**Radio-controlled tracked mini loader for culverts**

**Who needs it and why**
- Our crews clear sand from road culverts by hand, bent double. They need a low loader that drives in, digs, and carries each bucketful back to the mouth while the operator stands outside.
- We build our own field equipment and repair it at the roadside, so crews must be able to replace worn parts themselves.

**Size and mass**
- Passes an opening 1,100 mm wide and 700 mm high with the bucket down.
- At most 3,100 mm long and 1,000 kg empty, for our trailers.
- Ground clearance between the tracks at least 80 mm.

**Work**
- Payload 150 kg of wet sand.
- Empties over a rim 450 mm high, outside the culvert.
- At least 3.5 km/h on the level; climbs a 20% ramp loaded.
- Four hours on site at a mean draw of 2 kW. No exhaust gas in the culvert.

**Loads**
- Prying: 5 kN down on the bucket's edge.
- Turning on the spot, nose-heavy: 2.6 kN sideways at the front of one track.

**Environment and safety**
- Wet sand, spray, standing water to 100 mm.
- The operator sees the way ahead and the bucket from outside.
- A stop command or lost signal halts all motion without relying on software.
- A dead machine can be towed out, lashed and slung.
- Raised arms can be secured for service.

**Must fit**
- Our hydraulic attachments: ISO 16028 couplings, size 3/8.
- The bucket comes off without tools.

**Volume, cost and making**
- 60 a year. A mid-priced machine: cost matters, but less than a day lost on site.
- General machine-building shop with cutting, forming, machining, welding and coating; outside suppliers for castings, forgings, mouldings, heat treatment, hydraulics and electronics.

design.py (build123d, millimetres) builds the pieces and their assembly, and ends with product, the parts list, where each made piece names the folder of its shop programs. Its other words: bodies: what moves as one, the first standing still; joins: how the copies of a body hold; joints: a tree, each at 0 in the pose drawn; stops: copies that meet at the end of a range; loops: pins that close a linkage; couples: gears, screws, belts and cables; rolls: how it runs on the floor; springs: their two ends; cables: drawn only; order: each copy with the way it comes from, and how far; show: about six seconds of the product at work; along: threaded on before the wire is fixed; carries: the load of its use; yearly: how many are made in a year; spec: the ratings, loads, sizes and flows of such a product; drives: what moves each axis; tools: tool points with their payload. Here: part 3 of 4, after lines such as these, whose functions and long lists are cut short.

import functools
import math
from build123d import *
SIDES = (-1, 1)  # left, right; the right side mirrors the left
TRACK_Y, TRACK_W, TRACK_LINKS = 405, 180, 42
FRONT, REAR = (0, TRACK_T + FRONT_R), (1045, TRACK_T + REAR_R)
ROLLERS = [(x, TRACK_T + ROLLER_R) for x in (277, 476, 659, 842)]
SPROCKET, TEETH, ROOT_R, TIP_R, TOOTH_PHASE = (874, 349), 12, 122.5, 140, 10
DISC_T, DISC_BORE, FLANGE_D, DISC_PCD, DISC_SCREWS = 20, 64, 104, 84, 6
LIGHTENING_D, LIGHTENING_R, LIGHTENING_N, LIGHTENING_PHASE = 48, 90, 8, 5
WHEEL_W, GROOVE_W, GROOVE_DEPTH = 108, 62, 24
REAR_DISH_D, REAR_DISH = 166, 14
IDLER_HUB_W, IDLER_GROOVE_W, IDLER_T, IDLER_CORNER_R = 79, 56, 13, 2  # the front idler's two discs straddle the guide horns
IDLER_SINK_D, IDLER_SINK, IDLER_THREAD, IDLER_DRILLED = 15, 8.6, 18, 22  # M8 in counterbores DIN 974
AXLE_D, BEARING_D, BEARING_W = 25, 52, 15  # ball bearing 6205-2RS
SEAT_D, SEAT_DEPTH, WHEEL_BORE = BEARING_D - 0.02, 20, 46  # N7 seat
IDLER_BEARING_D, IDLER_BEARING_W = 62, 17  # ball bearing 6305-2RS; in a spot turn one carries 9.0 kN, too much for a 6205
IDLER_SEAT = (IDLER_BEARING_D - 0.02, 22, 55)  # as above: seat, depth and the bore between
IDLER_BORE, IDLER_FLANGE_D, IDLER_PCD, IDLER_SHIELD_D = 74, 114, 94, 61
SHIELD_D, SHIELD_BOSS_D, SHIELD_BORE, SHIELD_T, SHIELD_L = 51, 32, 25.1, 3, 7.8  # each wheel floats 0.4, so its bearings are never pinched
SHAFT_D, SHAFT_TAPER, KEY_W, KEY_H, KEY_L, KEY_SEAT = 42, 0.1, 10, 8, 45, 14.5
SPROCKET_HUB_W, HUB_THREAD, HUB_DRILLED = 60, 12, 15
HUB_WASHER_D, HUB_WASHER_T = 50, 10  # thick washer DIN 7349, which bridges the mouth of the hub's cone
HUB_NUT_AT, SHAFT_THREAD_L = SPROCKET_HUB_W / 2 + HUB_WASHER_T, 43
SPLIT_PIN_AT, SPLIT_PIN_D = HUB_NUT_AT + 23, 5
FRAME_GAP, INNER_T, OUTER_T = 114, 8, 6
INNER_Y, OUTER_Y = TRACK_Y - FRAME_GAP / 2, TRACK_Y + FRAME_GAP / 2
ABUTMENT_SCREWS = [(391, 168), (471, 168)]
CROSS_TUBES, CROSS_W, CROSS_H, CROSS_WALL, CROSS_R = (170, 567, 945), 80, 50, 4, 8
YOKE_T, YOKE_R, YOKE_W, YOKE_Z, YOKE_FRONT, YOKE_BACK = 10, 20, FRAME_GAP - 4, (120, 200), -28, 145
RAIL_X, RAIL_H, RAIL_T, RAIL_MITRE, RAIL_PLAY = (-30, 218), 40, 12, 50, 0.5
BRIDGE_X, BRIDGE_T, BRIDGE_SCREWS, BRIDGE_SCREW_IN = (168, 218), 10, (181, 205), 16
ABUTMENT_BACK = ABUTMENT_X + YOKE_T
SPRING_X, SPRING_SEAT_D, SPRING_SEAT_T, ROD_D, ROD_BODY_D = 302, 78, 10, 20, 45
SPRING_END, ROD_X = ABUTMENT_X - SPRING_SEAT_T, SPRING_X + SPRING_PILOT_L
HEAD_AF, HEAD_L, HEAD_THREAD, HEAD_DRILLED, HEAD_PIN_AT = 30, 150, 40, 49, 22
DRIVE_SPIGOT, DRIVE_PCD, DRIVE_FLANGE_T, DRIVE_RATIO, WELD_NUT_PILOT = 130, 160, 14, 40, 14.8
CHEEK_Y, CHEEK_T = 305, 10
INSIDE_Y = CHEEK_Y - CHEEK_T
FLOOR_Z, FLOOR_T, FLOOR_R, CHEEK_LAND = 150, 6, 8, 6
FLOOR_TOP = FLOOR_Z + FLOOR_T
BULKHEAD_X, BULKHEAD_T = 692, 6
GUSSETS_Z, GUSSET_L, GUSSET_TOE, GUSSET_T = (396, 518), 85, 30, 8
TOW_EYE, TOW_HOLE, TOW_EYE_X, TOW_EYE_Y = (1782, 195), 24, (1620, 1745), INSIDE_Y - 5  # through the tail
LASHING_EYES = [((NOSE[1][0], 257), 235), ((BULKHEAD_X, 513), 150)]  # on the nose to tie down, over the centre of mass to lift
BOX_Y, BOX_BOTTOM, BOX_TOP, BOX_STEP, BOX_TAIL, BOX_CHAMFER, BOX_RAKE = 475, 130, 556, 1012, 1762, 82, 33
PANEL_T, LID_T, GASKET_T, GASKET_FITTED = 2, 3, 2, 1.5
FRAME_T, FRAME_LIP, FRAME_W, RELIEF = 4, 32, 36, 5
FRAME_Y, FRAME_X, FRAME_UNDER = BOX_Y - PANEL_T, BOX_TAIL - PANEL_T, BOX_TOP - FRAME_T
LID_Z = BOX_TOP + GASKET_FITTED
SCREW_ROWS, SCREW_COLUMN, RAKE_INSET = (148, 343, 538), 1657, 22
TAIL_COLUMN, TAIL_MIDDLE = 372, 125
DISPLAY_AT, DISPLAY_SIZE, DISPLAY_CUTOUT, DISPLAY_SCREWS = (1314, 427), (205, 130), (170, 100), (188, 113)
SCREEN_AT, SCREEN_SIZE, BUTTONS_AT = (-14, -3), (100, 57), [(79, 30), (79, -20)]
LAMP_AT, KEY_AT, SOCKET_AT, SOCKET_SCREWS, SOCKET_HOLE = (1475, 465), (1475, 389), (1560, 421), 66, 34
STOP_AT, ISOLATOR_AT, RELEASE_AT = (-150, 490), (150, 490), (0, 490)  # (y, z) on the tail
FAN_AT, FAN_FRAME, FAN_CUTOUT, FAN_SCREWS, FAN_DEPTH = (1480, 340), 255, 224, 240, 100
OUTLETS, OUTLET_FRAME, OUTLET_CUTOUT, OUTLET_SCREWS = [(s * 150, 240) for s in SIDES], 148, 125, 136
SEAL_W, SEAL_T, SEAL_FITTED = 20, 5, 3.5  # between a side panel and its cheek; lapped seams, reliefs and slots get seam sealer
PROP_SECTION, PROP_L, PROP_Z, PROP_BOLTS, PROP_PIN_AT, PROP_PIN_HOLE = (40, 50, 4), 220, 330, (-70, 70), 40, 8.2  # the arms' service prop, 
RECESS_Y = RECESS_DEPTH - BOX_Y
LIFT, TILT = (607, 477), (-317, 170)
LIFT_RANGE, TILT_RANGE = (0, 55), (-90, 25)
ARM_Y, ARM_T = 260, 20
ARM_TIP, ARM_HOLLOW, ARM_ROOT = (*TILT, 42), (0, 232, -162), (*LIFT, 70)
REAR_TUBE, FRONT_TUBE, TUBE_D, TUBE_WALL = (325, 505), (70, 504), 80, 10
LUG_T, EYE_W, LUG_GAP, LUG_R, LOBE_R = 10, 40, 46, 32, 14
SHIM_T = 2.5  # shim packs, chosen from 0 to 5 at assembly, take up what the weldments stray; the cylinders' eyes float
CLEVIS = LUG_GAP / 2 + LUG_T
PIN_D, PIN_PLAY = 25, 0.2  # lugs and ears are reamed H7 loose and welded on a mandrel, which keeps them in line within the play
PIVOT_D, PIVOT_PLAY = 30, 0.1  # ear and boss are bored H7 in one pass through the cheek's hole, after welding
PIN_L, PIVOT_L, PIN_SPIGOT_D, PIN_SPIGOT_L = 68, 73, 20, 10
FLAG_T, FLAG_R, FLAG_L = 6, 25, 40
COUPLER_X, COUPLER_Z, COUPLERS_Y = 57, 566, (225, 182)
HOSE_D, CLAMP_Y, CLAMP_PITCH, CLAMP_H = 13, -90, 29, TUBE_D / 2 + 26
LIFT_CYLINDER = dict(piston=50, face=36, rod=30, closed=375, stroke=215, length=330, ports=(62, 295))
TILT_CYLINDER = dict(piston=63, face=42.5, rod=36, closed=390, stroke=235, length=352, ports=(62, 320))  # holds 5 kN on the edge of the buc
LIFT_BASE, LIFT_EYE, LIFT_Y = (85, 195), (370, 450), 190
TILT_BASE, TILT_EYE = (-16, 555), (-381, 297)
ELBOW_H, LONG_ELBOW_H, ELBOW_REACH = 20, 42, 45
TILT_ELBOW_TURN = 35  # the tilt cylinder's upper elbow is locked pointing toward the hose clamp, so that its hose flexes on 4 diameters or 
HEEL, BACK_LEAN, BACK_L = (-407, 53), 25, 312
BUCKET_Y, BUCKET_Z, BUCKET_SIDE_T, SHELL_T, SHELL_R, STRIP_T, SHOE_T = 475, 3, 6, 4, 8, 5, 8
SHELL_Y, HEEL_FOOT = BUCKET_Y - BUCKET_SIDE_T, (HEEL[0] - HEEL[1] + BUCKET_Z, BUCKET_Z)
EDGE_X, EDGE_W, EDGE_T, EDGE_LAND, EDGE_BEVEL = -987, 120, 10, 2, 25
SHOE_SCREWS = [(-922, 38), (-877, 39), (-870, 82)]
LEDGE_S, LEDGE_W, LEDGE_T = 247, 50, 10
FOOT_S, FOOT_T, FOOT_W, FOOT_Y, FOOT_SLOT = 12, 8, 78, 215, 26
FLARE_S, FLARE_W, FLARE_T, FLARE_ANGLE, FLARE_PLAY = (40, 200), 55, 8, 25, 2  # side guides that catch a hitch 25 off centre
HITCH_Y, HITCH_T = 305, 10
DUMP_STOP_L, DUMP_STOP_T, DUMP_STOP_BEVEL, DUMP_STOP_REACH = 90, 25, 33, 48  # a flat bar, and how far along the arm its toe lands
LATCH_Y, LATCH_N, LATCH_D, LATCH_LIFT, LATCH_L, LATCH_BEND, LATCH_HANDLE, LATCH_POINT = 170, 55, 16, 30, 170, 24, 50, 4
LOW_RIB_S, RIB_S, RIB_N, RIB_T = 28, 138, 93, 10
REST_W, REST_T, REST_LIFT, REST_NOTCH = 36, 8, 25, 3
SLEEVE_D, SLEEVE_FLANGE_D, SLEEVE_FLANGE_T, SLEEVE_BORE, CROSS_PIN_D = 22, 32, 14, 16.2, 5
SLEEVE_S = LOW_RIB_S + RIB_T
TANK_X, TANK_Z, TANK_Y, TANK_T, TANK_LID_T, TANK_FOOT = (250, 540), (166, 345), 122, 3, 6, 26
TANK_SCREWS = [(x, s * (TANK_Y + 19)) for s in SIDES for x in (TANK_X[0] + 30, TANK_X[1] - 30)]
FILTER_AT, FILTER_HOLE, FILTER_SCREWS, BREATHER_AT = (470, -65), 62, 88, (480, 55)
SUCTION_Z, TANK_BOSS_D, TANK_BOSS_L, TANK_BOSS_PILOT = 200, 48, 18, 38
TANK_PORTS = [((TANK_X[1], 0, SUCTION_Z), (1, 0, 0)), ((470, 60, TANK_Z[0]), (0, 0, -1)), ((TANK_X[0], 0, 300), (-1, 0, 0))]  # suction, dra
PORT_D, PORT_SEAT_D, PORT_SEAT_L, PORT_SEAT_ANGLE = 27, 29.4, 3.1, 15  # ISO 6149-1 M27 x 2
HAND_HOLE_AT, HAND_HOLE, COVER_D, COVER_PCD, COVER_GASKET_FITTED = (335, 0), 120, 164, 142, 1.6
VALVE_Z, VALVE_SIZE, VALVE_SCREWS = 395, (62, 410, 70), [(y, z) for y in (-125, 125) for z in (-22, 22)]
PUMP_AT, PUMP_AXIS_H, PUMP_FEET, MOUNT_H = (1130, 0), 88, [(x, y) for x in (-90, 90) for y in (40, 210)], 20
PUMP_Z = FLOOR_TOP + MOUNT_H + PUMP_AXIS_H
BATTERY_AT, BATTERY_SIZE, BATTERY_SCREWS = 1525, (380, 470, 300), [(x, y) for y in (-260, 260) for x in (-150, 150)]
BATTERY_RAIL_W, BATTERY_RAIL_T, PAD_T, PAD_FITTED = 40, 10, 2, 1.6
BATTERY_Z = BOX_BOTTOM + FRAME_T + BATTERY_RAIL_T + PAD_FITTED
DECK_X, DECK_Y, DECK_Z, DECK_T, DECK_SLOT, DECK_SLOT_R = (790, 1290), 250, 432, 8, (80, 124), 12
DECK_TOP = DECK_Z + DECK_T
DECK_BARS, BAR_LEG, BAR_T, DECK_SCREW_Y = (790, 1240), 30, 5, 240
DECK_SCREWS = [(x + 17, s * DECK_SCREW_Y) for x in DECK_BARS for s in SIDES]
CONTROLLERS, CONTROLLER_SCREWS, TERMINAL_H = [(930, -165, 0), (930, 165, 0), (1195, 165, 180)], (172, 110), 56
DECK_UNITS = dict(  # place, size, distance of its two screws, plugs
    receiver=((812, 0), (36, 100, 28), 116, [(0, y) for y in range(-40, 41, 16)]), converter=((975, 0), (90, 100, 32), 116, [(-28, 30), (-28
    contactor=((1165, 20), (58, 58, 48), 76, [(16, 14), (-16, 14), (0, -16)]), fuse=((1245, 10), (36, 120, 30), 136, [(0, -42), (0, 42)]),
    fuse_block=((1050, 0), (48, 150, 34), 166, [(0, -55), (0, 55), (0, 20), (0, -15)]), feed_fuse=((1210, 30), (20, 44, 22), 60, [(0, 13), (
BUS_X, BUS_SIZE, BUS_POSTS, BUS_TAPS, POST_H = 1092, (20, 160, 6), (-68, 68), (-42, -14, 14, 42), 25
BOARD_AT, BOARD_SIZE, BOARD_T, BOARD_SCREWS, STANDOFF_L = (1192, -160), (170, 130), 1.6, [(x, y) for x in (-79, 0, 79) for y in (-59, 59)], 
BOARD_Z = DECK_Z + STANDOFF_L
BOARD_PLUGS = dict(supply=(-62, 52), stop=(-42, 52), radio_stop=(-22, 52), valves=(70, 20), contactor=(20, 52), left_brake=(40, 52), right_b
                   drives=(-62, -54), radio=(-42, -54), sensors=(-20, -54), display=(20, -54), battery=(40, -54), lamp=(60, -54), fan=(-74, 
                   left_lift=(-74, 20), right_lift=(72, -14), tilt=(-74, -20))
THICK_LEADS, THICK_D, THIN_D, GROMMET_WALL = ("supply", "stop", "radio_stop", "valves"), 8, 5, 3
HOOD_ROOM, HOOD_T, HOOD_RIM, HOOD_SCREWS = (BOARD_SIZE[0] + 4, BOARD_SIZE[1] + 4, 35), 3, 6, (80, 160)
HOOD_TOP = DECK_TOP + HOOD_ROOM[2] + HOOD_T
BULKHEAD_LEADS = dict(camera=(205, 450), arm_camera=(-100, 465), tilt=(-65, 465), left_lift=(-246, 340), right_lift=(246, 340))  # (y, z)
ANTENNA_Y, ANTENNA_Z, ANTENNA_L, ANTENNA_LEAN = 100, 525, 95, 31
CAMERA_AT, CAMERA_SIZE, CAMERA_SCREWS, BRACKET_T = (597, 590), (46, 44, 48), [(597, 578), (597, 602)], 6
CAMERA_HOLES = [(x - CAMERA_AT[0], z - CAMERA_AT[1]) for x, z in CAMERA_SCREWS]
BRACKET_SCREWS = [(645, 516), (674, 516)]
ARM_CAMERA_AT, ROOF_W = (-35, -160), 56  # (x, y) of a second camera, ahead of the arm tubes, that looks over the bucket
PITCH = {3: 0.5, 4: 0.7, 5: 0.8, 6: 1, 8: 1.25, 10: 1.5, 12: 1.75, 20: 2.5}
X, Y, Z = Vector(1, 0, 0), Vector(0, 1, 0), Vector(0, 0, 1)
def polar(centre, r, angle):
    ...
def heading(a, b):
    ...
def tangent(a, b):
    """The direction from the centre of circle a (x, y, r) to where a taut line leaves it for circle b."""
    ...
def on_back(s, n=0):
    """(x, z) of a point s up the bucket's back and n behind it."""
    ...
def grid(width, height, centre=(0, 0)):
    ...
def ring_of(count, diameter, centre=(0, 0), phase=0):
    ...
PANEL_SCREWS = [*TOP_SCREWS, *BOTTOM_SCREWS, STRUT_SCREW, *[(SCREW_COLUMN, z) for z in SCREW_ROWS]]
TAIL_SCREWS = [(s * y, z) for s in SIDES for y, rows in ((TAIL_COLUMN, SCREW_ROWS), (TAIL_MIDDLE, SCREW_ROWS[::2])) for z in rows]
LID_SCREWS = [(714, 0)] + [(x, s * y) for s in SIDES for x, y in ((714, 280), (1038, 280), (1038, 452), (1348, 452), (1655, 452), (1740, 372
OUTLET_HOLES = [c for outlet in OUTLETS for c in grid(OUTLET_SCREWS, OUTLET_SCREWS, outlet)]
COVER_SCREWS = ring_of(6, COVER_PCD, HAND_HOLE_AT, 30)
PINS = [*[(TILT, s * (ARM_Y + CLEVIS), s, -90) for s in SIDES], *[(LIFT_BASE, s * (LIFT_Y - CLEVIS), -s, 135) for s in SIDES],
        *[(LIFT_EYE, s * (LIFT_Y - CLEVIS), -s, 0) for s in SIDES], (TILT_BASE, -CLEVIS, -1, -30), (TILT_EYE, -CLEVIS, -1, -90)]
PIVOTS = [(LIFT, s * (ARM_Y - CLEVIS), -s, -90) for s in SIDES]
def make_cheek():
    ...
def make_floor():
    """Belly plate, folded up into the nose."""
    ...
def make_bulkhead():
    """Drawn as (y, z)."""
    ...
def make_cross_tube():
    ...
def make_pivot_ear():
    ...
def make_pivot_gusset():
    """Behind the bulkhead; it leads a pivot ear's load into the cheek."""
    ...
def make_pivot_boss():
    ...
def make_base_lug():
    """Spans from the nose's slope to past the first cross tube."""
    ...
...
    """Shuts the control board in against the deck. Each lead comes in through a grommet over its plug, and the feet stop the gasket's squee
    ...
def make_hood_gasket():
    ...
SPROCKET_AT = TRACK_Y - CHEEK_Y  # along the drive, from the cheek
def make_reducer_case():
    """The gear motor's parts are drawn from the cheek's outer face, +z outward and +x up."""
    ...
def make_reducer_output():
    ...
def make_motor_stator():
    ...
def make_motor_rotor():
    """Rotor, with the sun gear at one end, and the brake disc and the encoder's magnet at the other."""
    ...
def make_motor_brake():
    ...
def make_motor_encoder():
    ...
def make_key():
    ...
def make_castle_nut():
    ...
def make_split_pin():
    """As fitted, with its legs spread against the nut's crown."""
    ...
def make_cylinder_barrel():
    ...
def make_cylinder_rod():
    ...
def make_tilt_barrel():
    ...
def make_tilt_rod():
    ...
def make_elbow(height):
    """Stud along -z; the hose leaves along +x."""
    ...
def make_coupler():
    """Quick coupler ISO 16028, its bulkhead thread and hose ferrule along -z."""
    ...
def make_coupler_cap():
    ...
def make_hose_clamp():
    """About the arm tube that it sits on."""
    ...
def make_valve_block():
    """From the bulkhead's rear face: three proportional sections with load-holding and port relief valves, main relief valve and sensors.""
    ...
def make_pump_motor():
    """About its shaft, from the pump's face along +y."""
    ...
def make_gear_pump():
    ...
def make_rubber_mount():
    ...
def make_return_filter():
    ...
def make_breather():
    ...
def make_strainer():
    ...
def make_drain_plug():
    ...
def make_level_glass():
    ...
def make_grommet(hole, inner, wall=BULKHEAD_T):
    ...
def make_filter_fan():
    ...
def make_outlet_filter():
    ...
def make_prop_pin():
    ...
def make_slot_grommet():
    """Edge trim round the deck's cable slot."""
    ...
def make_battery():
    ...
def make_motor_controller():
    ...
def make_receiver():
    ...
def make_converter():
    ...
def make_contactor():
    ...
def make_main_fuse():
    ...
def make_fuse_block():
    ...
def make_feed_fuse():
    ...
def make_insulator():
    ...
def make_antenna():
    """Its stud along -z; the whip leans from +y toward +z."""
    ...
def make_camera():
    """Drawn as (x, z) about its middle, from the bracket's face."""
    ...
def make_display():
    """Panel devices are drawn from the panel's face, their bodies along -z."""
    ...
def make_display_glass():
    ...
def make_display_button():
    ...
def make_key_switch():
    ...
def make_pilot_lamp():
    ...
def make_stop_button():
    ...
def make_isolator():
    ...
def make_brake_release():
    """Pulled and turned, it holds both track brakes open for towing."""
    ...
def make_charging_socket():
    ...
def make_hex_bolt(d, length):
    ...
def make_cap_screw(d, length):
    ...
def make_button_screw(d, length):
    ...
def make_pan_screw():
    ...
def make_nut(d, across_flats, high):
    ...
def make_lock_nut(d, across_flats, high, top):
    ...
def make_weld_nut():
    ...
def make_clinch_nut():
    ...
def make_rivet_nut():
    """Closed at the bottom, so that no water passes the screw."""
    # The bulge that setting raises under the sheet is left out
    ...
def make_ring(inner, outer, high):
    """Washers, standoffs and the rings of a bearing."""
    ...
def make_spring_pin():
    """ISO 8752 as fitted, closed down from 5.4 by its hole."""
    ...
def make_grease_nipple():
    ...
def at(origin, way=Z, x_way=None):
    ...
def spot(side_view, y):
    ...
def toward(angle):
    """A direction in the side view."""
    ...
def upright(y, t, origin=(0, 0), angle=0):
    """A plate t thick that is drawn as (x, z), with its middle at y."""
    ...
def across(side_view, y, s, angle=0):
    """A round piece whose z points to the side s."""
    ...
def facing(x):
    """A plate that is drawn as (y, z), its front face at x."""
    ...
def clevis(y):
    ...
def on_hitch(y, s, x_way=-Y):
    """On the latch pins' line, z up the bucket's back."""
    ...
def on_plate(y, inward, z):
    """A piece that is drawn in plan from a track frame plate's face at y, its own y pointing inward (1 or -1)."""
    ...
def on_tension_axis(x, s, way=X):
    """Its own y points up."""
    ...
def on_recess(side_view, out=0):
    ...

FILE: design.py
WHEELS = [(s, c, w) for s in SIDES for c, w in (*[(r, WHEEL_W) for r in ROLLERS], (REAR, WHEEL_W - 2 * REAR_DISH), (FRONT, IDLER_HUB_W))]
BEARINGS = [(c, across(c, s * TRACK_Y + e * (w / 2 - (IDLER_SEAT[1] if c == FRONT else SEAT_DEPTH)), e)) for s, c, w in WHEELS for e in SIDES]
SHIELDS = [(c, across(c, s * TRACK_Y + e * (w / 2 - SEAT_DEPTH + BEARING_W), e)) for s, c, w in WHEELS for e in SIDES]
AXLES = [(s, c) for s in SIDES for c in (*ROLLERS, REAR)]
# The inner disc is set one screw hole on, so that the two rims' thin places are staggered
IDLER_DISCS = [across(FRONT, s * TRACK_Y + e * IDLER_GROOVE_W / 2, e, LIGHTENING_PHASE + 360 / DISC_SCREWS * (e != s)) for s in SIDES for e in SIDES]
KEY_ANGLE = TOOTH_PHASE + 60
DRIVES = [across(SPROCKET, s * CHEEK_Y, s, 90) for s in SIDES]
HUBS = [across(SPROCKET, s * TRACK_Y, s, KEY_ANGLE) for s in SIDES]
FLAGS = [across(c, y, s, angle) for c, y, s, angle in PINS + PIVOTS]
CYLINDERS = [(LIFT_BASE, LIFT_EYE, -LIFT_Y), (LIFT_BASE, LIFT_EYE, LIFT_Y), (TILT_BASE, TILT_EYE, 0)]
CYLINDER_SIZES = [LIFT_CYLINDER, LIFT_CYLINDER, TILT_CYLINDER]
BARRELS = [at(spot(base, y), toward(heading(base, end)), -Y) for base, end, y in CYLINDERS]
RODS = [barrel * Location((0, 0, math.dist(base, end))) for barrel, (base, end, _) in zip(BARRELS, CYLINDERS)]
ELBOW_TURNS = [(0, 0), (0, 0), (180 - TILT_ELBOW_TURN, 180)]  # about their studs, from pointing along the rod
ELBOWS = [barrel * at((0, size["face"], z), Y, Z.rotate(Axis.Y, turn)) for barrel, turns, size in zip(BARRELS, ELBOW_TURNS, CYLINDER_SIZES) for z, turn in zip(size["ports"], turns)]

LOW_RAIL_Z, TOP_RAIL_Z = YOKE_Z[0] - RAIL_PLAY, YOKE_Z[1] + RAIL_PLAY
BRIDGE_Z = TOP_RAIL_Z + RAIL_T + BRIDGE_T / 2
DUMP_FACE = tangent(ARM_TIP, ARM_HOLLOW) + TILT_RANGE[0]  # the way that the arm's lower edge pushes on the hitch at full dump
DUMP_TOE = polar(polar(TILT, ARM_TIP[2], DUMP_FACE), DUMP_STOP_REACH, DUMP_FACE + 90)
DUMP_STOPS = [at(spot(DUMP_TOE, s * ARM_Y), toward(DUMP_FACE - DUMP_STOP_BEVEL - 90), -toward(DUMP_FACE - DUMP_STOP_BEVEL)) for s in SIDES]
FLARES = [Location(back_plane()) * at((s * (HITCH_Y + FLARE_PLAY), sum(FLARE_S) / 2, 0), Vector(s, 0, -math.tan(math.radians(FLARE_ANGLE))), Vector(s * math.tan(math.radians(FLARE_ANGLE)), 0, 1)) for s in SIDES]
PORT_FACES = [at(Vector(place) + Vector(way) * TANK_BOSS_L, way) for place, way in TANK_PORTS]
ROOF_Z = FRONT_TUBE[1] - BRACKET_T / 2
THIN_LEADS = [name for name in BOARD_PLUGS if name not in THICK_LEADS]
BRACKET_Y = ARM_Y - CLEVIS - BRACKET_T
CAMERAS = [across(CAMERA_AT, BRACKET_Y, -1), at((*ARM_CAMERA_AT, ROOF_Z), -Z, X)]
TANK_TOP = TANK_Z[1] + TANK_LID_T
BUS_Z = DECK_TOP + POST_H
DRIVE_SCREWS = [(s, c) for s in SIDES for c in ring_of(6, DRIVE_PCD, SPROCKET, 30)]
# The nuts behind the panel bolts: the piece that each is pressed into, its place, and the way it faces
CLINCH_NUTS = [(host, spot(c, s * (FRAME_Y - FRAME_T)), Y * -s) for k, s in enumerate(SIDES, 1)
               for host, c in zip(["Top frame-1"] * 2 + ["Tray-1"] * 2 + [f"Strut-{k}"] + [f"Corner post-{k}"] * 3, PANEL_SCREWS)]
CLINCH_NUTS += [(f"Corner post-{k}", Vector(*chamfer_screw(s, PANEL_T + FRAME_T), z), -(X + Y * s).normalized()) for k, s in enumerate(SIDES, 1) for z in SCREW_ROWS]
CLINCH_NUTS += [(f"Corner post-{1 + (y > 0)}" if abs(y) == TAIL_COLUMN else "Tray-1" if z == SCREW_ROWS[0] else "Top frame-1", Vector(FRAME_X - FRAME_T, y, z), -X) for y, z in TAIL_SCREWS]
CLINCH_NUTS += [("Tail panel-1", Vector(FRAME_X, y, PROP_Z), -X) for y in PROP_BOLTS]

if __name__ == "__main__":
    cheek, cross_tube, inner_plate, side_plate, rail = make_cheek(), make_cross_tube(), make_inner_plate(), make_side_plate(), make_yoke_rail()
    pivot_ear, pivot_boss, base_lug, arm_stop, deck_bar = make_pivot_ear(), make_pivot_boss(), make_base_lug(), make_arm_stop(), make_deck_bar()
    post, strut, battery_rail, battery_pad = make_corner_post(), make_strut(), make_battery_rail(), make_battery_pad()
    abutment, yoke, tension_rod, recoil_spring = make_abutment(), make_yoke(), make_tension_rod(), make_recoil_spring()
    track, roller, rear_idler, front_idler, idler_hub = make_track(), make_roller(), make_rear_idler(), make_front_idler(), make_idler_hub()
    axle, idler_axle, dirt_shield, long_shield = make_axle(), make_idler_axle(), make_dirt_shield(), make_long_shield()
    inner_ring, outer_ring = make_ring(AXLE_D, 33.6, BEARING_W), make_ring(34.2, BEARING_D, BEARING_W)
    idler_inner, idler_outer, idler_shield = make_ring(AXLE_D, 36.6, IDLER_BEARING_W), make_ring(37.2, IDLER_BEARING_D, IDLER_BEARING_W), make_idler_shield()
    sprocket, sprocket_hub, key, castle_nut, split_pin = make_sprocket(), make_sprocket_hub(), make_key(), make_castle_nut(), make_split_pin()
    reducer, output, stator, rotor, brake, encoder = make_reducer_case(), make_reducer_output(), make_motor_stator(), make_motor_rotor(), make_motor_brake(), make_motor_encoder()
    arm, arm_tube, lift_lug, tilt_lug = make_arm(), make_arm_tube(), make_lift_lug(), make_tilt_lug()
    lift_hub, tip_hub, lift_bush, tip_bush = make_lift_hub(), make_tip_hub(), make_lift_bush(), make_tip_bush()
    pin, pivot_pin, flag, nipple = make_pin(), make_pivot_pin(), make_pin_flag(), make_grease_nipple()
    barrel, rod, elbow, coupler, cap = make_cylinder_barrel(), make_cylinder_rod(), make_elbow(ELBOW_H), make_coupler(), make_coupler_cap()
    ear, rod_lug, rib, latch_pin, latch_sleeve, latch_spring = make_hitch_ear(), make_rod_lug(), make_hitch_rib(), make_latch_pin(), make_latch_sleeve(), make_latch_spring()
    bucket_side, side_strip, shoe, tank_end, mount = make_bucket_side(), make_side_strip(), make_corner_shoe(), make_tank_end(), make_rubber_mount()
    controller, bus_bar, insulator, antenna, button = make_motor_controller(), make_bus_bar(), make_insulator(), make_antenna(), make_display_button()
    washer, wide_washer, hub_washer, standoff = make_ring(13, 24, 2.5), make_ring(13, 37, 3), make_ring(25, HUB_WASHER_D, HUB_WASHER_T), make_ring(3, 4.2, STANDOFF_L)
    tension_nut, mount_nut, panel_nut, coupler_nut, antenna_nut = make_lock_nut(20, 30, 18, 24), make_lock_nut(8, 13, 6.8, 9.2), make_nut(22, 27, 6), make_nut(18, 24, 8), make_nut(10, 16, 5)
    spring_pin, pan_screw, hose_clamp = make_spring_pin(), make_pan_screw(), make_hose_clamp()
    gusset, tow_eye, dump_stop, latch_rest = make_pivot_gusset(), make_tow_eye(), make_dump_stop(), make_latch_rest()
    weld_nut, clinch_nut, rivet_nut, spacer = make_weld_nut(), make_clinch_nut(), make_rivet_nut(), make_ring(8.4, 16, PAD_FITTED)
    tie_rail, top_rail, bridge, yoke_nut, tension_head, spring_seat = make_tie_rail(), make_top_rail(), make_frame_bridge(), make_yoke_nut(), make_tension_head(), make_spring_seat()
    lashing_eye, side_guide, tank_boss, cheek_seal, outlet, camera = make_lashing_eye(), make_side_guide(), make_tank_boss(), make_cheek_seal(), make_outlet_filter(), make_camera()
    shim, pivot_shim, cable_grommet = make_ring(PIN_D + 0.1, 35, SHIM_T), make_ring(PIVOT_D + 0.1, 42, SHIM_T), make_grommet(12, 6)
    thin_grommet, thick_grommet = [make_grommet(d + 2 * GROMMET_WALL, d, HOOD_T) for d in (THIN_D, THICK_D)]

    assembly = Compound(children=[
        Location() * make_floor(),  # Floor-1
        *[upright(s * (CHEEK_Y - CHEEK_T / 2), CHEEK_T) * cheek for s in SIDES],  # Cheek
        facing(BULKHEAD_X) * make_bulkhead(),  # Bulkhead-1
        *[at((x, 0, FLOOR_Z - CROSS_H / 2), Y, X) * cross_tube for x in CROSS_TUBES],  # Cross tube
        *[upright(s * (ARM_Y - CLEVIS + LUG_T / 2), LUG_T) * pivot_ear for s in SIDES],  # Pivot ear
        *[across(LIFT, s * INSIDE_Y, -s) * pivot_boss for s in SIDES],  # Pivot boss
        *[Location((BULKHEAD_X + BULKHEAD_T, s * INSIDE_Y, z), (0, 0, -90 * (s > 0))) * gusset for s in SIDES for z in GUSSETS_Z],  # Pivot gusset
        *[across(c, s * INSIDE_Y, -s, 90) * weld_nut for s, c in DRIVE_SCREWS],  # Weld nut
        *[place * base_lug for s in SIDES for place in clevis(s * LIFT_Y)],  # Base lug
        *[upright(s * ARM_Y, LUG_T) * arm_stop for s in SIDES],  # Arm stop
        *[at((x, 0, DECK_Z), Y, X) * deck_bar for x in DECK_BARS],  # Deck bar
        Location((0, 0, BOX_BOTTOM)) * make_tray(),  # Tray-1
        Location((0, 0, FRAME_UNDER)) * make_top_frame(),  # Top frame-1
        *[at((0, 0, SCREW_ROWS[1]), Z * s, X) * post for s in SIDES],  # Corner post
        *[upright(s * (FRAME_Y - FRAME_T / 2), FRAME_T) * strut for s in SIDES],  # Strut
        *[Location((BATTERY_AT, s * BATTERY_SCREWS[-1][1], BOX_BOTTOM + FRAME_T)) * battery_rail for s in SIDES],  # Battery rail
        *[upright(s * TOW_EYE_Y, LUG_T) * tow_eye for s in SIDES],  # Tow eye
        *[upright(s * y, LUG_T, c) * lashing_eye for c, y in LASHING_EYES for s in SIDES],  # Lashing eye
        *[at(place, way) * clinch_nut for _, place, way in CLINCH_NUTS],  # Clinch nut
        *[Location((x, y, BOX_TOP)) * rivet_nut for x, y in LID_SCREWS],  # Rivet nut
        *[upright(s * (INNER_Y - INNER_T / 2), INNER_T) * inner_plate for s in SIDES],  # Inner plate
        *[upright(s * (OUTER_Y + OUTER_T / 2), OUTER_T) * side_plate for s in SIDES],  # Side plate
        *[at((0, s * y, LOW_RAIL_Z), Y, X) * rail for s in SIDES for y in (INNER_Y + RAIL_T / 2, OUTER_Y - RAIL_T / 2)],  # Yoke rail
        *[on_plate(s * INNER_Y, s, TOP_RAIL_Z + RAIL_T / 2) * tie_rail for s in SIDES],  # Tie rail
        *[at((0, s * (OUTER_Y - RAIL_T / 2), TOP_RAIL_Z), -Y, X) * top_rail for s in SIDES],  # Top rail
        *[on_plate(s * OUTER_Y, -s, BRIDGE_Z) * bridge for s in SIDES],  # Frame bridge
        *[Location((x, s * (INNER_Y + BRIDGE_SCREW_IN), BRIDGE_Z + BRIDGE_T / 2)) * make_cap_screw(10, 20) for s in SIDES for x in BRIDGE_SCREWS],  # Bridge screw
        *[Location((0, s * TRACK_Y, 0)) * abutment for s in SIDES],  # Abutment
        *[Location((0, s * TRACK_Y, 0)) * yoke for s in SIDES],  # Yoke
        *[on_tension_axis(YOKE_BACK, s) * yoke_nut for s in SIDES],  # Yoke nut
        *[on_tension_axis(ROD_X, s) * tension_rod for s in SIDES],  # Tension rod
        *[on_tension_axis(SPRING_X, s) * recoil_spring for s in SIDES],  # Recoil spring
        *[on_tension_axis(x, s, way) * spring_seat for x, way in ((SPRING_X, X), (SPRING_END, -X)) for s in SIDES],  # Spring seat
        *[on_tension_axis(SPRING_X - SPRING_SEAT_T, s, -X) * tension_nut for s in SIDES],  # Tension nut
        *[on_tension_axis(ABUTMENT_BACK, s) * tension_head for s in SIDES],  # Tension head
        *[upright(s * TRACK_Y, 0) * track for s in SIDES],  # Track
        *[across(c, s * TRACK_Y, s) * roller for s in SIDES for c in ROLLERS],  # Roller
        *[across(REAR, s * TRACK_Y, s) * rear_idler for s in SIDES],  # Rear idler
        *[place * front_idler for place in IDLER_DISCS],  # Front idler
        *[place * Location((x, y, IDLER_T - IDLER_SINK)) * make_cap_screw(8, 20) for place in IDLER_DISCS for x, y in ring_of(DISC_SCREWS, IDLER_PCD)],  # Idler screw, thread lock
        *[across(FRONT, s * TRACK_Y, s, LIGHTENING_PHASE) * idler_hub for s in SIDES],  # Idler hub
        *[across(c, s * TRACK_Y, s) * axle for s, c in AXLES],  # Axle
        *[across(FRONT, s * TRACK_Y, s) * idler_axle for s in SIDES],  # Idler axle
        *[place * inner_ring for c, place in BEARINGS if c != FRONT],  # Inner ring
        *[place * outer_ring for c, place in BEARINGS if c != FRONT],  # Outer ring
        *[place * idler_inner for c, place in BEARINGS if c == FRONT],  # Idler inner ring
        *[place * idler_outer for c, place in BEARINGS if c == FRONT],  # Idler outer ring
        *[place * dirt_shield for c, place in SHIELDS if c not in (FRONT, REAR)],  # Dirt shield
        *[place * idler_shield for c, place in SHIELDS if c == FRONT],  # Idler shield
        *[place * long_shield for c, place in SHIELDS if c == REAR],  # Long shield
        *[place * Location((0, 0, SHIELD_L)) * shim for c, place in SHIELDS if c == FRONT],  # Shim
        *[across(c, s * (INNER_Y - INNER_T), -s) * make_cap_screw(12, 30) for s, c in AXLES],  # Inner axle screw
        *[across(c, s * (OUTER_Y + OUTER_T), s) * washer for s, c in AXLES if c != REAR],  # Axle washer
        *[across(REAR, s * (OUTER_Y + OUTER_T), s) * wide_washer for s in SIDES],  # Wide washer
        *[across(c, s * (OUTER_Y + OUTER_T + (3 if c == REAR else 2.5)), s) * make_hex_bolt(12, 30) for s, c in AXLES],  # Axle bolt
        *[across(c, s * (OUTER_Y + OUTER_T), s) * make_button_screw(10, 16) for s in SIDES for c in ABUTMENT_SCREWS],  # Abutment screw
        *[place * reducer for place in DRIVES],  # Reducer case
        *[across(SPROCKET, s * CHEEK_Y, s, KEY_ANGLE) * output for s in SIDES],  # Reducer output
        *[place * stator for place in DRIVES],  # Motor stator
        *[place * rotor for place in DRIVES],  # Motor rotor
        *[place * brake for place in DRIVES],  # Motor brake
        *[place * encoder for place in DRIVES],  # Motor encoder
        *[across(c, s * (CHEEK_Y + DRIVE_FLANGE_T), s) * make_cap_screw(12, 35) for s, c in DRIVE_SCREWS],  # Drive screw
        *[upright(s * TRACK_Y, DISC_T, SPROCKET, KEY_ANGLE) * sprocket for s in SIDES],  # Sprocket
        *[place * sprocket_hub for place in HUBS],  # Sprocket hub
        *[across(c, s * (TRACK_Y - DISC_T / 2), -s) * make_cap_screw(8, 30) for s in SIDES for c in ring_of(DISC_SCREWS, DISC_PCD, SPROCKET, KEY_ANGLE)],  # Disc screw
        *[place * Location((KEY_SEAT, 0, 0)) * key for place in HUBS],  # Key
        *[place * Location((0, 0, SPROCKET_HUB_W / 2)) * hub_washer for place in HUBS],  # Hub washer
        *[place * Location((0, 0, HUB_NUT_AT)) * castle_nut for place in HUBS],  # Castle nut
        *[place * at((0, 0, SPLIT_PIN_AT), X, Y) * split_pin for place in HUBS],  # Split pin
        *[upright(s * ARM_Y, ARM_T) * arm for s in SIDES],  # Arm
        *[across(c, 0, 1, -90) * arm_tube for c in (REAR_TUBE, FRONT_TUBE)],  # Arm tube
        *[place * lift_lug for s in SIDES for place in clevis(s * LIFT_Y)],  # Lift lug
        *[place * tilt_lug for place in clevis(0)],  # Tilt lug
        *[across(LIFT, s * ARM_Y, s) * lift_hub for s in SIDES],  # Lift hub
        *[across(TILT, s * ARM_Y, s) * tip_hub for s in SIDES],  # Tip hub
        *[across(LIFT, s * ARM_Y, s) * lift_bush for s in SIDES],  # Lift bush
        *[across(TILT, s * ARM_Y, s) * tip_bush for s in SIDES],  # Tip bush
        *[across(TILT, s * ARM_Y + e * EYE_W / 2, e) * shim for s in SIDES for e in SIDES],  # Shim
        *[across(LIFT, s * ARM_Y + e * EYE_W / 2, e) * pivot_shim for s in SIDES for e in SIDES],  # Pivot shim
        *[place * pin for place in FLAGS[:len(PINS)]],  # Pin
        *[place * pivot_pin for place in FLAGS[len(PINS):]],  # Pivot pin
        *[place * flag for place in FLAGS],  # Pin flag
        *[place * Location((FLAG_L, 0, FLAG_T)) * make_hex_bolt(8, 16) for place in FLAGS],  # Flag bolt
        *[place * Location((0, 0, PIN_SPIGOT_L)) * nipple for place in FLAGS],  # Grease nipple
        *[place * barrel for place in BARRELS[:2]],  # Cylinder barrel
        *[place * rod for place in RODS[:2]],  # Cylinder rod
        BARRELS[2] * make_tilt_barrel(),  # Tilt barrel-1
        RODS[2] * make_tilt_rod(),  # Tilt rod-1
        *[place * elbow for place in ELBOWS[:-1]],  # Elbow
        ELBOWS[-1] * make_elbow(LONG_ELBOW_H),  # Long elbow-1
        facing(COUPLER_X) * make_coupler_bracket(),  # Coupler bracket-1
        *[at((COUPLER_X, y, COUPLER_Z), -X) * coupler for y in COUPLERS_Y],  # Coupler
        *[at((COUPLER_X, y, COUPLER_Z), -X) * cap for y in COUPLERS_Y],  # Coupler cap
        *[at((COUPLER_X + FLAG_T, y, COUPLER_Z), X) * coupler_nut for y in COUPLERS_Y],  # Coupler nut
        *[Location(spot(c, CLAMP_Y)) * hose_clamp for c in (REAR_TUBE, FRONT_TUBE)],  # Hose clamp
        *[Location(spot(c, CLAMP_Y) + Z * (CLAMP_H + 13)) * make_hex_bolt(8, 50) for c in (REAR_TUBE, FRONT_TUBE)],  # Clamp bolt
        Location(back_plane()) * make_hitch_plate(),  # Hitch plate-1
        *[place * ear for s in SIDES for place in clevis(s * ARM_Y)],  # Hitch ear
        *[place * rod_lug for place in clevis(0)],  # Rod lug
        *[at(spot(on_back(s), 0), toward(90 + BACK_LEAN), -Y) * rib for s in (RIB_S, LOW_RIB_S)],  # Hitch rib
        *[place * dump_stop for place in DUMP_STOPS],  # Dump stop
        *[Location(back_plane()) * Location((s * LATCH_Y, 0, RIB_N - REST_T)) * latch_rest for s in SIDES],  # Latch rest
        *[on_hitch(s * LATCH_Y, 0, Y * -s) * latch_pin for s in SIDES],  # Latch pin
        *[on_hitch(s * LATCH_Y, SLEEVE_S, toward(BACK_LEAN)) * latch_sleeve for s in SIDES],  # Latch sleeve
        *[on_hitch(s * LATCH_Y, SLEEVE_S + SLEEVE_FLANGE_T) * latch_spring for s in SIDES],  # Latch spring
        *[on_hitch(s * LATCH_Y, SLEEVE_S + SLEEVE_FLANGE_T / 2) * at((-15, 0, 0), X) * spring_pin for s in SIDES],  # Cross pin
        *[on_tension_axis(ABUTMENT_BACK + HEAD_PIN_AT, s) * at((0, -HEAD_AF / 2, 0), Y) * spring_pin for s in SIDES],  # Cross pin
        Location() * make_bucket_shell(),  # Bucket shell-1
        *[upright(s * (BUCKET_Y - BUCKET_SIDE_T / 2), BUCKET_SIDE_T) * bucket_side for s in SIDES],  # Bucket side
        *[upright(s * (BUCKET_Y + STRIP_T / 2), STRIP_T) * side_strip for s in SIDES],  # Side strip
        *[upright(s * (SHELL_Y - SHOE_T / 2), SHOE_T) * shoe for s in SIDES],  # Corner shoe
        *[across(c, s * (BUCKET_Y + STRIP_T), s) * make_button_screw(8, 20) for s in SIDES for c in SHOE_SCREWS],  # Shoe screw
        Location((EDGE_X, 0, BUCKET_Z)) * make_cutting_edge(),  # Cutting edge-1
        at(spot(on_back(LEDGE_S), 0), toward(BACK_LEAN + 45), Y) * make_hook_ledge(),  # Hook ledge-1
        at(spot(on_back(FOOT_S), 0), toward(90 + BACK_LEAN), -Y) * make_foot_bar(),  # Foot bar-1
        *[place * side_guide for place in FLARES],  # Side guide
        Location() * make_tank_pan(),  # Tank pan-1
        *[at((sum(TANK_X) / 2, s * TANK_Y, 0), Y * s, X * -s) * tank_end for s in SIDES],  # Tank end
        Location((0, 0, TANK_Z[1])) * make_tank_lid(),  # Tank lid-1
        *[at(place, way) * tank_boss for place, way in TANK_PORTS],  # Tank boss
        PORT_FACES[0] * make_strainer(),  # Strainer-1
        PORT_FACES[1] * make_drain_plug(),  # Drain plug-1
        PORT_FACES[2] * make_level_glass(),  # Level glass-1
        Location((0, 0, TANK_TOP)) * make_cover_gasket(),  # Cover gasket-1
        Location((0, 0, TANK_TOP + COVER_GASKET_FITTED)) * make_tank_cover(),  # Tank cover-1
        *[Location((*c, TANK_TOP + COVER_GASKET_FITTED + TANK_LID_T)) * make_cap_screw(6, 16) for c in COVER_SCREWS],  # Cover screw
        Location((*FILTER_AT, TANK_TOP)) * make_return_filter(),  # Return filter-1
        *[Location((*c, TANK_TOP + 8)) * make_cap_screw(6, 16) for c in unit_screws(FILTER_AT, FILTER_SCREWS)],  # Filter screw
        Location((*BREATHER_AT, TANK_TOP)) * make_breather(),  # Breather-1
        *[Location((x, y, FLOOR_TOP + TANK_T)) * make_cap_screw(6, 10) for x, y in TANK_SCREWS],  # Tank screw
        Location((BULKHEAD_X + BULKHEAD_T, 0, VALVE_Z)) * make_valve_block(),  # Valve block-1
        *[at((BULKHEAD_X, y, VALVE_Z + z), -X) * make_cap_screw(8, 20) for y, z in VALVE_SCREWS],  # Valve screw
        Location((*PUMP_AT, PUMP_Z)) * make_pump_motor(),  # Pump motor-1
        Location((*PUMP_AT, PUMP_Z)) * make_gear_pump(),  # Gear pump-1
        *[at((PUMP_AT[0], PUMP_AT[1] - 14, PUMP_Z + s * 50), -Y) * make_cap_screw(8, 30) for s in SIDES],  # Pump screw
        *[Location((PUMP_AT[0] + x, PUMP_AT[1] + y, FLOOR_TOP)) * mount for x, y in PUMP_FEET],  # Rubber mount
        *[Location((PUMP_AT[0] + x, PUMP_AT[1] + y, FLOOR_TOP + MOUNT_H + 8)) * make_cap_screw(8, 16) for x, y in PUMP_FEET],  # Mount screw
        *[at((PUMP_AT[0] + x, PUMP_AT[1] + y, FLOOR_Z), -Z) * mount_nut for x, y in PUMP_FEET],  # Mount nut
        at((BULKHEAD_X, 0, SUCTION_Z), X) * make_grommet(36, 26),  # Hose grommet-1
        *[at((BULKHEAD_X, *c), X) * cable_grommet for c in BULKHEAD_LEADS.values()],  # Cable grommet

        *[at((BULKHEAD_X, *c), -X, -Y) * outlet for c in OUTLETS],  # Outlet filter
        *[at((BULKHEAD_X - 6, *c), -X) * make_cap_screw(5, 12) for c in OUTLET_HOLES],  # Outlet screw
        *[Location((BATTERY_AT, s * BATTERY_SCREWS[-1][1], BATTERY_Z - PAD_FITTED)) * battery_pad for s in SIDES],  # Battery pad
        *[Location((BATTERY_AT + x, y, BATTERY_Z - PAD_FITTED)) * spacer for x, y in BATTERY_SCREWS],  # Battery spacer
        Location((BATTERY_AT, 0, BATTERY_Z)) * make_battery(),  # Battery-1
        *[Location((BATTERY_AT + x, y, BATTERY_Z + 5)) * make_cap_screw(8, 16) for x, y in BATTERY_SCREWS],  # Battery screw
        Location((0, 0, DECK_Z)) * make_deck(),  # Deck-1
        *[Location((x, y, DECK_TOP)) * make_cap_screw(5, 16) for x, y in DECK_SCREWS],  # Deck screw
        Location((SPROCKET[0], 0, DECK_Z)) * make_slot_grommet(),  # Slot grommet-1
        *[Location((x, y, DECK_TOP), (0, 0, turn)) * controller for x, y, turn in CONTROLLERS],  # Motor controller
        Location((*DECK_UNITS["receiver"][0], DECK_TOP)) * make_receiver(),  # Receiver-1
        Location((*DECK_UNITS["converter"][0], DECK_TOP)) * make_converter(),  # Converter-1
        Location((*DECK_UNITS["contactor"][0], DECK_TOP)) * make_contactor(),  # Contactor-1
        Location((*DECK_UNITS["fuse"][0], DECK_TOP)) * make_main_fuse(),  # Main fuse-1
        Location((*DECK_UNITS["fuse_block"][0], DECK_TOP)) * make_fuse_block(),  # Fuse block-1
        Location((*DECK_UNITS["feed_fuse"][0], DECK_TOP)) * make_feed_fuse(),  # Feed fuse-1
        *[Location((x, y, DECK_TOP + 6)) * make_cap_screw(5, 12) for x, y in UNIT_SCREWS],  # Unit screw
        *[Location((x, y, DECK_TOP)) * insulator for x, y in POSTS],  # Insulator
        Location((BUS_X, 0, BUS_Z)) * bus_bar,  # Bus bar-1
        *[at((x, y, z), way) * make_cap_screw(6, 16) for z, way in ((DECK_Z, -Z), (BUS_Z + BUS_SIZE[2], Z)) for x, y in POSTS],  # Insulator screw
        *[Location((BUS_X, y, BUS_Z + BUS_SIZE[2])) * make_hex_bolt(6, 10) for y in BUS_TAPS],  # Terminal bolt
        *[Location((x, y, DECK_Z)) * standoff for x, y in STANDOFFS],  # Standoff
        Location((*BOARD_AT, BOARD_Z)) * make_control_board(),  # Control board-1
        *[Location((x, y, BOARD_Z + BOARD_T)) * pan_screw for x, y in STANDOFFS],  # Board screw
        Location((*BOARD_AT, DECK_TOP)) * make_hood_gasket(),  # Hood gasket-1
        Location((*BOARD_AT, DECK_TOP)) * make_board_hood(),  # Board hood-1
        *[Location((x, y, DECK_TOP + 6)) * make_cap_screw(5, 12) for x, y in grid(*HOOD_SCREWS, BOARD_AT)],  # Hood screw
        *[Location((*BOARD_AT, HOOD_TOP)) * at(BOARD_PLUGS[name], -Z) * thin_grommet for name in THIN_LEADS],  # Thin grommet
        *[Location((*BOARD_AT, HOOD_TOP)) * at(BOARD_PLUGS[name], -Z) * thick_grommet for name in THICK_LEADS],  # Thick grommet
        *[at((BULKHEAD_X, s * ANTENNA_Y, ANTENNA_Z), -X, -Y) * antenna for s in SIDES],  # Antenna
        *[at((BULKHEAD_X + BULKHEAD_T, s * ANTENNA_Y, ANTENNA_Z), X) * antenna_nut for s in SIDES],  # Antenna nut
        upright(BRACKET_Y + BRACKET_T / 2, BRACKET_T) * make_camera_bracket(),  # Camera bracket-1
        Location((*ARM_CAMERA_AT, ROOF_Z)) * make_camera_roof(),  # Camera roof-1
        *[place * camera for place in CAMERAS],  # Camera
        *[place * at((*c, -BRACKET_T), -Z) * make_cap_screw(5, 12) for place in CAMERAS for c in CAMERA_HOLES],  # Camera screw
        *[across(c, BRACKET_Y, -1) * make_cap_screw(8, 16) for c in BRACKET_SCREWS],  # Bracket screw
        upright(PANEL_T / 2 - BOX_Y, PANEL_T) * make_left_panel(),  # Left panel-1
        upright(BOX_Y - PANEL_T / 2, PANEL_T) * make_right_panel(),  # Right panel-1
        facing(FRAME_X) * make_tail_panel(),  # Tail panel-1
        *[upright(s * (CHEEK_Y + SEAL_T / 2), SEAL_T) * cheek_seal for s in SIDES],  # Cheek seal
        across(FAN_AT, BOX_Y, 1, 180) * make_filter_fan(),  # Filter fan-1
        *[across(c, FRAME_Y, -1) * make_cap_screw(4, 8) for c in grid(FAN_SCREWS, FAN_SCREWS, FAN_AT)],  # Fan screw
        at((BOX_TAIL, 0, PROP_Z), Y, Z) * make_arm_prop(),  # Arm prop-1
        *[at((BOX_TAIL + PROP_SECTION[2], y, PROP_Z), X) * make_hex_bolt(6, 12) for y in PROP_BOLTS],  # Prop bolt
        Location((BOX_TAIL + PROP_PIN_AT, 0, PROP_Z + PROP_SECTION[0] / 2)) * make_prop_pin(),  # Prop pin-1
        upright(RECESS_Y + PANEL_T / 2, PANEL_T) * make_recess(),  # Recess-1
        on_recess(DISPLAY_AT) * make_display(),  # Display-1
        on_recess(DISPLAY_AT, 10) * Location(SCREEN_AT) * make_display_glass(),  # Display glass-1
        *[on_recess(DISPLAY_AT, 10) * Location(c) * button for c in BUTTONS_AT],  # Display button
        on_recess(KEY_AT) * make_key_switch(),  # Key switch-1
        on_recess(LAMP_AT) * make_pilot_lamp(),  # Pilot lamp-1
        on_recess(SOCKET_AT) * make_charging_socket(),  # Charging socket-1
        *[across(c, RECESS_Y + PANEL_T, 1) * make_cap_screw(4, 8) for c in (*grid(*DISPLAY_SCREWS, DISPLAY_AT), *[(SOCKET_AT[0] + s * SOCKET_SCREWS / 2, SOCKET_AT[1]) for s in SIDES])],  # Device screw
        at((BOX_TAIL, *STOP_AT), X) * make_stop_button(),  # Stop button-1
        at((BOX_TAIL, *ISOLATOR_AT), X) * make_isolator(),  # Isolator-1
        at((BOX_TAIL, *RELEASE_AT), X) * make_brake_release(),  # Brake release-1
        *[place * panel_nut for place in (*[across(c, RECESS_Y + PANEL_T, 1) for c in (KEY_AT, LAMP_AT)], *[at((FRAME_X, *c), -X) for c in (STOP_AT, ISOLATOR_AT, RELEASE_AT)])],  # Panel nut
        *[across(c, s * BOX_Y, s) * make_hex_bolt(6, 12) for s in SIDES for c in PANEL_SCREWS],  # Panel bolt
        *[at((*chamfer_screw(s), z), X + Y * s) * make_hex_bolt(6, 12) for s in SIDES for z in SCREW_ROWS],  # Panel bolt
        *[at((BOX_TAIL, y, z), X) * make_hex_bolt(6, 12) for y, z in TAIL_SCREWS],  # Panel bolt
        Location((0, 0, BOX_TOP)) * make_lid_gasket(),  # Lid gasket-1
        Location((0, 0, LID_Z)) * make_lid(),  # Lid-1
        *[Location((x, y, LID_Z + LID_T)) * make_button_screw(6, 20) for x, y in LID_SCREWS],  # Lid screw
    ])


# ---------------------------------------------------------------- product

BLACK, YELLOW, ZINC = "#262c2e paint", "#e8960c paint", "zinc steel"
S235, S355 = "mild steel S235", "structural steel S355"
GEAR_MOTOR = "planetary gearbox 40:1 with brushless motor 48 V 2 kW 3000 rpm, spring-applied brake 24 V 10 W with cable release, and encoder"
CYLINDER, TILT_RAM = [f"hydraulic cylinder {size['piston']}/{size['rod']} x {size['stroke']} double-acting 210 bar with bushed eyes 25 and CAN stroke sensor" for size in (LIFT_CYLINDER, TILT_CYLINDER)]
DISPLAY = "CAN display 24 V 3 W with two buttons"
COUPLER = "hydraulic quick coupler ISO 16028 3/8 with dust cap"


def made(material, finish, *names):
    return {name: {"folder": name.lower().replace(" ", "_"), "material": material, "finish": finish} for name in names}


def unit(name, finish, grams, material="steel", threads=()):
    return {"bought": name, "finish": finish, "material": material, "grams": grams, **({"threads": list(threads)} if threads else {})}


def thread(d, pitch, start, way, length, male=False):
    return {"male": male, "d": d, "pitch": pitch, "from": Vector(start), "to": Vector(start) + way * length}


def tapped(d, depth, way, *spots):
    return [thread(d, PITCH[d], start, way, depth) for start in spots]


NECK = [thread(22, 1.5, (0, 0, 0), -Z, 16, True)]
STUD = [thread(13.16, 1.337, (0, 0, 0), -Z, 8, True)]
PORT_STUD = [thread(PORT_D, 2, (0, 0, 0), -Z, 16, True)]
pieces = {
    **made(S355, BLACK, "Cheek", "Pivot ear", "Pivot boss", "Base lug", "Arm stop", "Tow eye", "Inner plate", "Side plate", "Yoke rail", "Cross tube",
           "Arm", "Arm tube", "Lift lug", "Tilt lug", "Lift hub", "Tip hub", "Hitch plate", "Hitch ear", "Rod lug", "Bucket side", "Side strip", "Hook ledge", "Foot bar",
           "Pivot gusset", "Abutment", "Yoke", "Coupler bracket", "Hitch rib", "Dump stop", "Latch rest", "Bucket shell",
           "Lashing eye", "Tie rail", "Top rail", "Frame bridge", "Yoke nut", "Tension head", "Spring seat", "Side guide"),
    **made(S355, "red paint", "Arm prop"),
    **made(S235, BLACK, "Floor", "Bulkhead", "Deck bar", "Tray", "Top frame", "Corner post", "Strut", "Battery rail", "Camera bracket",
           "Tank pan", "Tank end", "Tank lid", "Tank boss", "Tank cover", "Pin flag", "Camera roof"),
    **made("steel DC01", YELLOW, "Left panel", "Right panel", "Tail panel", "Recess", "Lid"),
    **made("wear steel 450 HB", BLACK, "Cutting edge", "Corner shoe"),
    **made("steel C45", BLACK, "Roller", "Rear idler", "Front idler", "Idler hub", "Sprocket", "Sprocket hub"),
    **made("steel C45", ZINC, "Axle", "Idler axle"),
    **made("free-cutting steel 11SMnPb30", ZINC, "Dirt shield", "Long shield", "Idler shield", "Latch sleeve"),
    **made(S355, ZINC, "Tension rod"),
    **made("alloy steel 42CrMo4", ZINC, "Latch pin"),
    **made("alloy steel 42CrMo4", BLACK, "Pin", "Pivot pin"),
    **made("phosphor bronze", "bronze", "Lift bush", "Tip bush"),
    **made("spring steel", BLACK, "Recoil spring"),
    **made("stainless steel 304", "stainless steel", "Latch spring"),
    **made("rubber EPDM", "black rubber", "Lid gasket", "Battery pad", "Hood gasket"),
    **made("rubber NBR", "black rubber", "Cover gasket"),
    **made("foam", "black rubber", "Cheek seal"),
    **made("PA12", "grey plastic", "Board hood"),
    **made("aluminium 5052-H32", "aluminium", "Deck"),
    **made("copper", "copper", "Bus bar"),
    **made("FR4", "green plastic", "Control board"),
    "Track": unit("rubber track belt 180 x 72 x 42 with steel cores and cords", "black rubber", 23000, "rubber"),
    "Reducer case": unit(GEAR_MOTOR, BLACK, 10500),
    "Reducer output": unit(GEAR_MOTOR, "steel", 4500, threads=[thread(24, 1.5, (0, 0, SPROCKET_AT + SPROCKET_HUB_W / 2 - 2), Z, SHAFT_THREAD_L, True)]),
    "Motor stator": unit(GEAR_MOTOR, "aluminium", 6000, "aluminium"),
    "Motor rotor": unit(GEAR_MOTOR, "steel", 3500),
    "Motor brake": unit(GEAR_MOTOR, "blackened steel", 1300),
    "Motor encoder": unit(GEAR_MOTOR, "black plastic", 150, "plastic"),
    "Key": unit("parallel key DIN 6885 A 10 x 8 x 45", "steel", 28),
    "Hub washer": unit("thick washer DIN 7349 M24, 200 HV", ZINC, 115),
    "Wide washer": unit("washer ISO 7093 M12", ZINC, 22),
    "Castle nut": unit("castle nut DIN 935 M24 x 1.5", ZINC, 130, threads=[thread(24, 1.5, (0, 0, 0), Z, 19)]),
    "Split pin": {**unit("split pin ISO 1234 5 x 45", ZINC, 7), "set": True},
    "Cross pin": unit("slotted spring pin ISO 8752 5 x 30", "blackened steel", 3),
    "Grease nipple": unit("grease nipple DIN 71412 M6", ZINC, 3, threads=[thread(6, 1, (0, 0, 0), -Z, 5, True)]),
    **{name: unit(sold_as, BLACK, grams, threads=[thread(13.16, 1.337, (0, size["face"], z), -Y, 9) for z in size["ports"]])
       for name, sold_as, grams, size in (("Cylinder barrel", CYLINDER, 3900, LIFT_CYLINDER), ("Tilt barrel", TILT_RAM, 5000, TILT_CYLINDER))},
    "Cylinder rod": unit(CYLINDER, "chrome", 2400),
    "Tilt rod": unit(TILT_RAM, "chrome", 3500),
    "Shim": unit("pack of shim rings DIN 988 25 x 35", "steel", 9),
    "Pivot shim": unit("pack of shim rings DIN 988 30 x 42", "steel", 13),
    "Prop pin": unit("ball lock pin 8 x 40", "stainless steel", 45),
    "Elbow": unit("hydraulic hose elbow G1/4", ZINC, 90, threads=STUD),
    "Long elbow": unit("long hydraulic hose elbow G1/4", ZINC, 120, threads=STUD),
    "Coupler": unit(COUPLER, ZINC, 330, threads=[thread(18, 1.5, (0, 0, 0), -Z, 24, True)]),
    "Coupler cap": unit(COUPLER, "#b8321e plastic", 15, "PVC"),
    "Coupler nut": unit("bulkhead nut M18 x 1.5", ZINC, 16, threads=[thread(18, 1.5, (0, 0, 0), Z, 8)]),
    "Hose clamp": unit("twin hose clamp DIN 3015 for 13 mm with tube saddle", "black plastic", 50, "PP"),
    "Valve block": unit("hydraulic valve block, three proportional sections 24 V 20 W with manual overrides, load-holding valves, relief 160 bar, port reliefs 190 bar with anti-cavitation checks, pressure and oil temperature sensors", "aluminium", 8000, "aluminium",
                        tapped(8, 16, X, *[(0, y, z) for y, z in VALVE_SCREWS])),
    "Pump motor": unit("brushless pump motor 48 V 3 kW 2800 rpm with Hall sensors", "dark grey paint", 17000, threads=tapped(8, 18, Y, *[(0, 0, s * 50) for s in SIDES])),
    "Gear pump": unit("hydraulic gear pump 3.2 cm3 160 bar", "aluminium", 1600, "aluminium"),
    "Rubber mount": unit("rubber mount 30 x 20 with steel stud and nut M8", "black rubber", 45, threads=[thread(8, 1.25, (0, 0, 0), -Z, 18, True), *tapped(8, 10, -Z, (0, 0, MOUNT_H))]),
    "Return filter": unit("tank-top return filter 10 micron with seal", "aluminium", 700, "aluminium"),
    "Breather": unit("filler breather M24 x 1.5", "black plastic", 60, "PA6", [thread(24, 1.5, (0, 0, 0), -Z, 12, True)]),
    "Strainer": unit("suction strainer with stud ISO 6149 M27 x 2, O-ring and hose tail", ZINC, 250, threads=PORT_STUD),
    "Drain plug": unit("magnetic drain plug ISO 6149 M27 x 2 with O-ring", ZINC, 90, threads=PORT_STUD),
    "Level glass": unit("oil level glass M27 x 2 with O-ring", "aluminium", 25, "aluminium", [thread(PORT_D, 2, (0, 0, 0), -Z, 14, True)]),
    "Hose grommet": unit("rubber grommet 36 x 26", "black rubber", 10, "rubber"),
    "Slot grommet": unit("rubber edge trim for 8 mm plate", "black rubber", 15, "rubber"),
    "Weld nut": unit("weld nut DIN 929 M12", "steel", 14, threads=tapped(12, 11, -Z, (0, 0, 10))),
    "Rivet nut": unit("closed rivet nut M6 with flat head", ZINC, 6, threads=tapped(6, 11, -Z, (0, 0, -7))),
    "Cable grommet": unit("rubber grommet 12 x 6", "black rubber", 2, "rubber"),
    "Thin grommet": unit("rubber sealing grommet 11 x 5", "black rubber", 1, "rubber"),
    "Thick grommet": unit("rubber sealing grommet 14 x 8", "black rubber", 2, "rubber"),
    "Filter fan": unit("filter fan 24 V 25 W 230 m3/h IP55 with louvre, mat and gasket", "black plastic", 1500, "ABS", tapped(4, 8, Z, *[(x, y, 0) for x, y in grid(FAN_SCREWS, FAN_SCREWS)])),
    "Outlet filter": unit("outlet filter IP55 with louvre, mat and gasket", "black plastic", 150, "ABS"),
    "Brake release": unit("locking pull knob M22 with two Bowden cables", "black plastic", 350, threads=NECK),
    "Battery": unit("lithium iron phosphate battery 51.2 V 200 Ah in steel case, with protection BMS and thermistors", "#3c4f66 paint", 95000),
    "Motor controller": unit("brushless motor controller 48 V 150 A peak IP65 with CAN", "dark grey paint", 1700, "aluminium"),
    "Receiver": unit("radio receiver 2.4 GHz 24 V 4 W IP67 with two monitored stop relays 10 A, and video link with two powered camera inputs", "grey plastic", 250, "ABS"),
    "Converter": unit("DC-DC converter 48 V to 24 V 240 W IP67", "aluminium", 500, "aluminium"),
    "Contactor": unit("contactor 48 V 300 A with precharge resistor, coil 24 V 8 W", "black plastic", 450, "PA6"),
    "Main fuse": unit("slow fuse 200 A 80 V in covered holder", "black plastic", 200, "PA6"),
    "Fuse block": unit("covered fuse block with common bar, slow fuses 80 A, 80 A and 100 A, 70 V", "black plastic", 350, "PA6"),
    "Feed fuse": unit("fuse 10 A 80 V in sealed holder", "black plastic", 30, "PA6"),
    "Insulator": unit("standoff insulator 25 with brass nuts M6", "#a3271c plastic", 30, "brass", [*tapped(6, 11, Z, (0, 0, 0)), *tapped(6, 11, -Z, (0, 0, POST_H))]),
    "Antenna": unit("antenna 2.4 GHz with M10 stud", "#f0782a plastic", 40, "TPE", [thread(10, 1.5, (0, 0, 0), -Z, 16, True)]),
    "Camera": unit("camera with LED lamp 24 V 8 W IP67", "#2c261c paint", 200, "aluminium", tapped(5, 10, Z, *[(x, y, 0) for x, y in CAMERA_HOLES])),
    "Display": unit(DISPLAY, "#1c2220 plastic", 600, "aluminium", tapped(4, 8, Z, *[(x, y, 0) for x, y in grid(*DISPLAY_SCREWS)])),
    "Display glass": unit(DISPLAY, "#7d8272 plastic", 28, "glass"),
    "Display button": unit(DISPLAY, "stainless steel", 10),
    "Key switch": unit("key switch 22 mm 60 V 5 A", "black plastic", 70, "PA6", NECK),
    "Pilot lamp": unit("LED pilot lamp 22 mm 24 V 0.5 W", "black plastic", 35, "PA6", NECK),
    "Stop button": unit("emergency stop switch 22 mm 24 V 10 A", "red plastic", 60, "PA6", NECK),
    "Isolator": unit("battery isolator switch 48 V 250 A", "red plastic", 180, "PA6", NECK),
    "Charging socket": unit("charging socket 60 V 50 A with cap", "black plastic", 110, "PA6", tapped(4, 7.5, Z, *[(s * SOCKET_SCREWS / 2, 0, 0) for s in SIDES])),
    "Panel nut": unit("panel nut M22 x 1.5", ZINC, 10, threads=[thread(22, 1.5, (0, 0, 0), Z, 6)]),
    **{name: {"bought": "BEARING 6205"} for name in ("Inner ring", "Outer ring")},
    **{name: {"bought": "BEARING 6305"} for name in ("Idler inner ring", "Idler outer ring")},
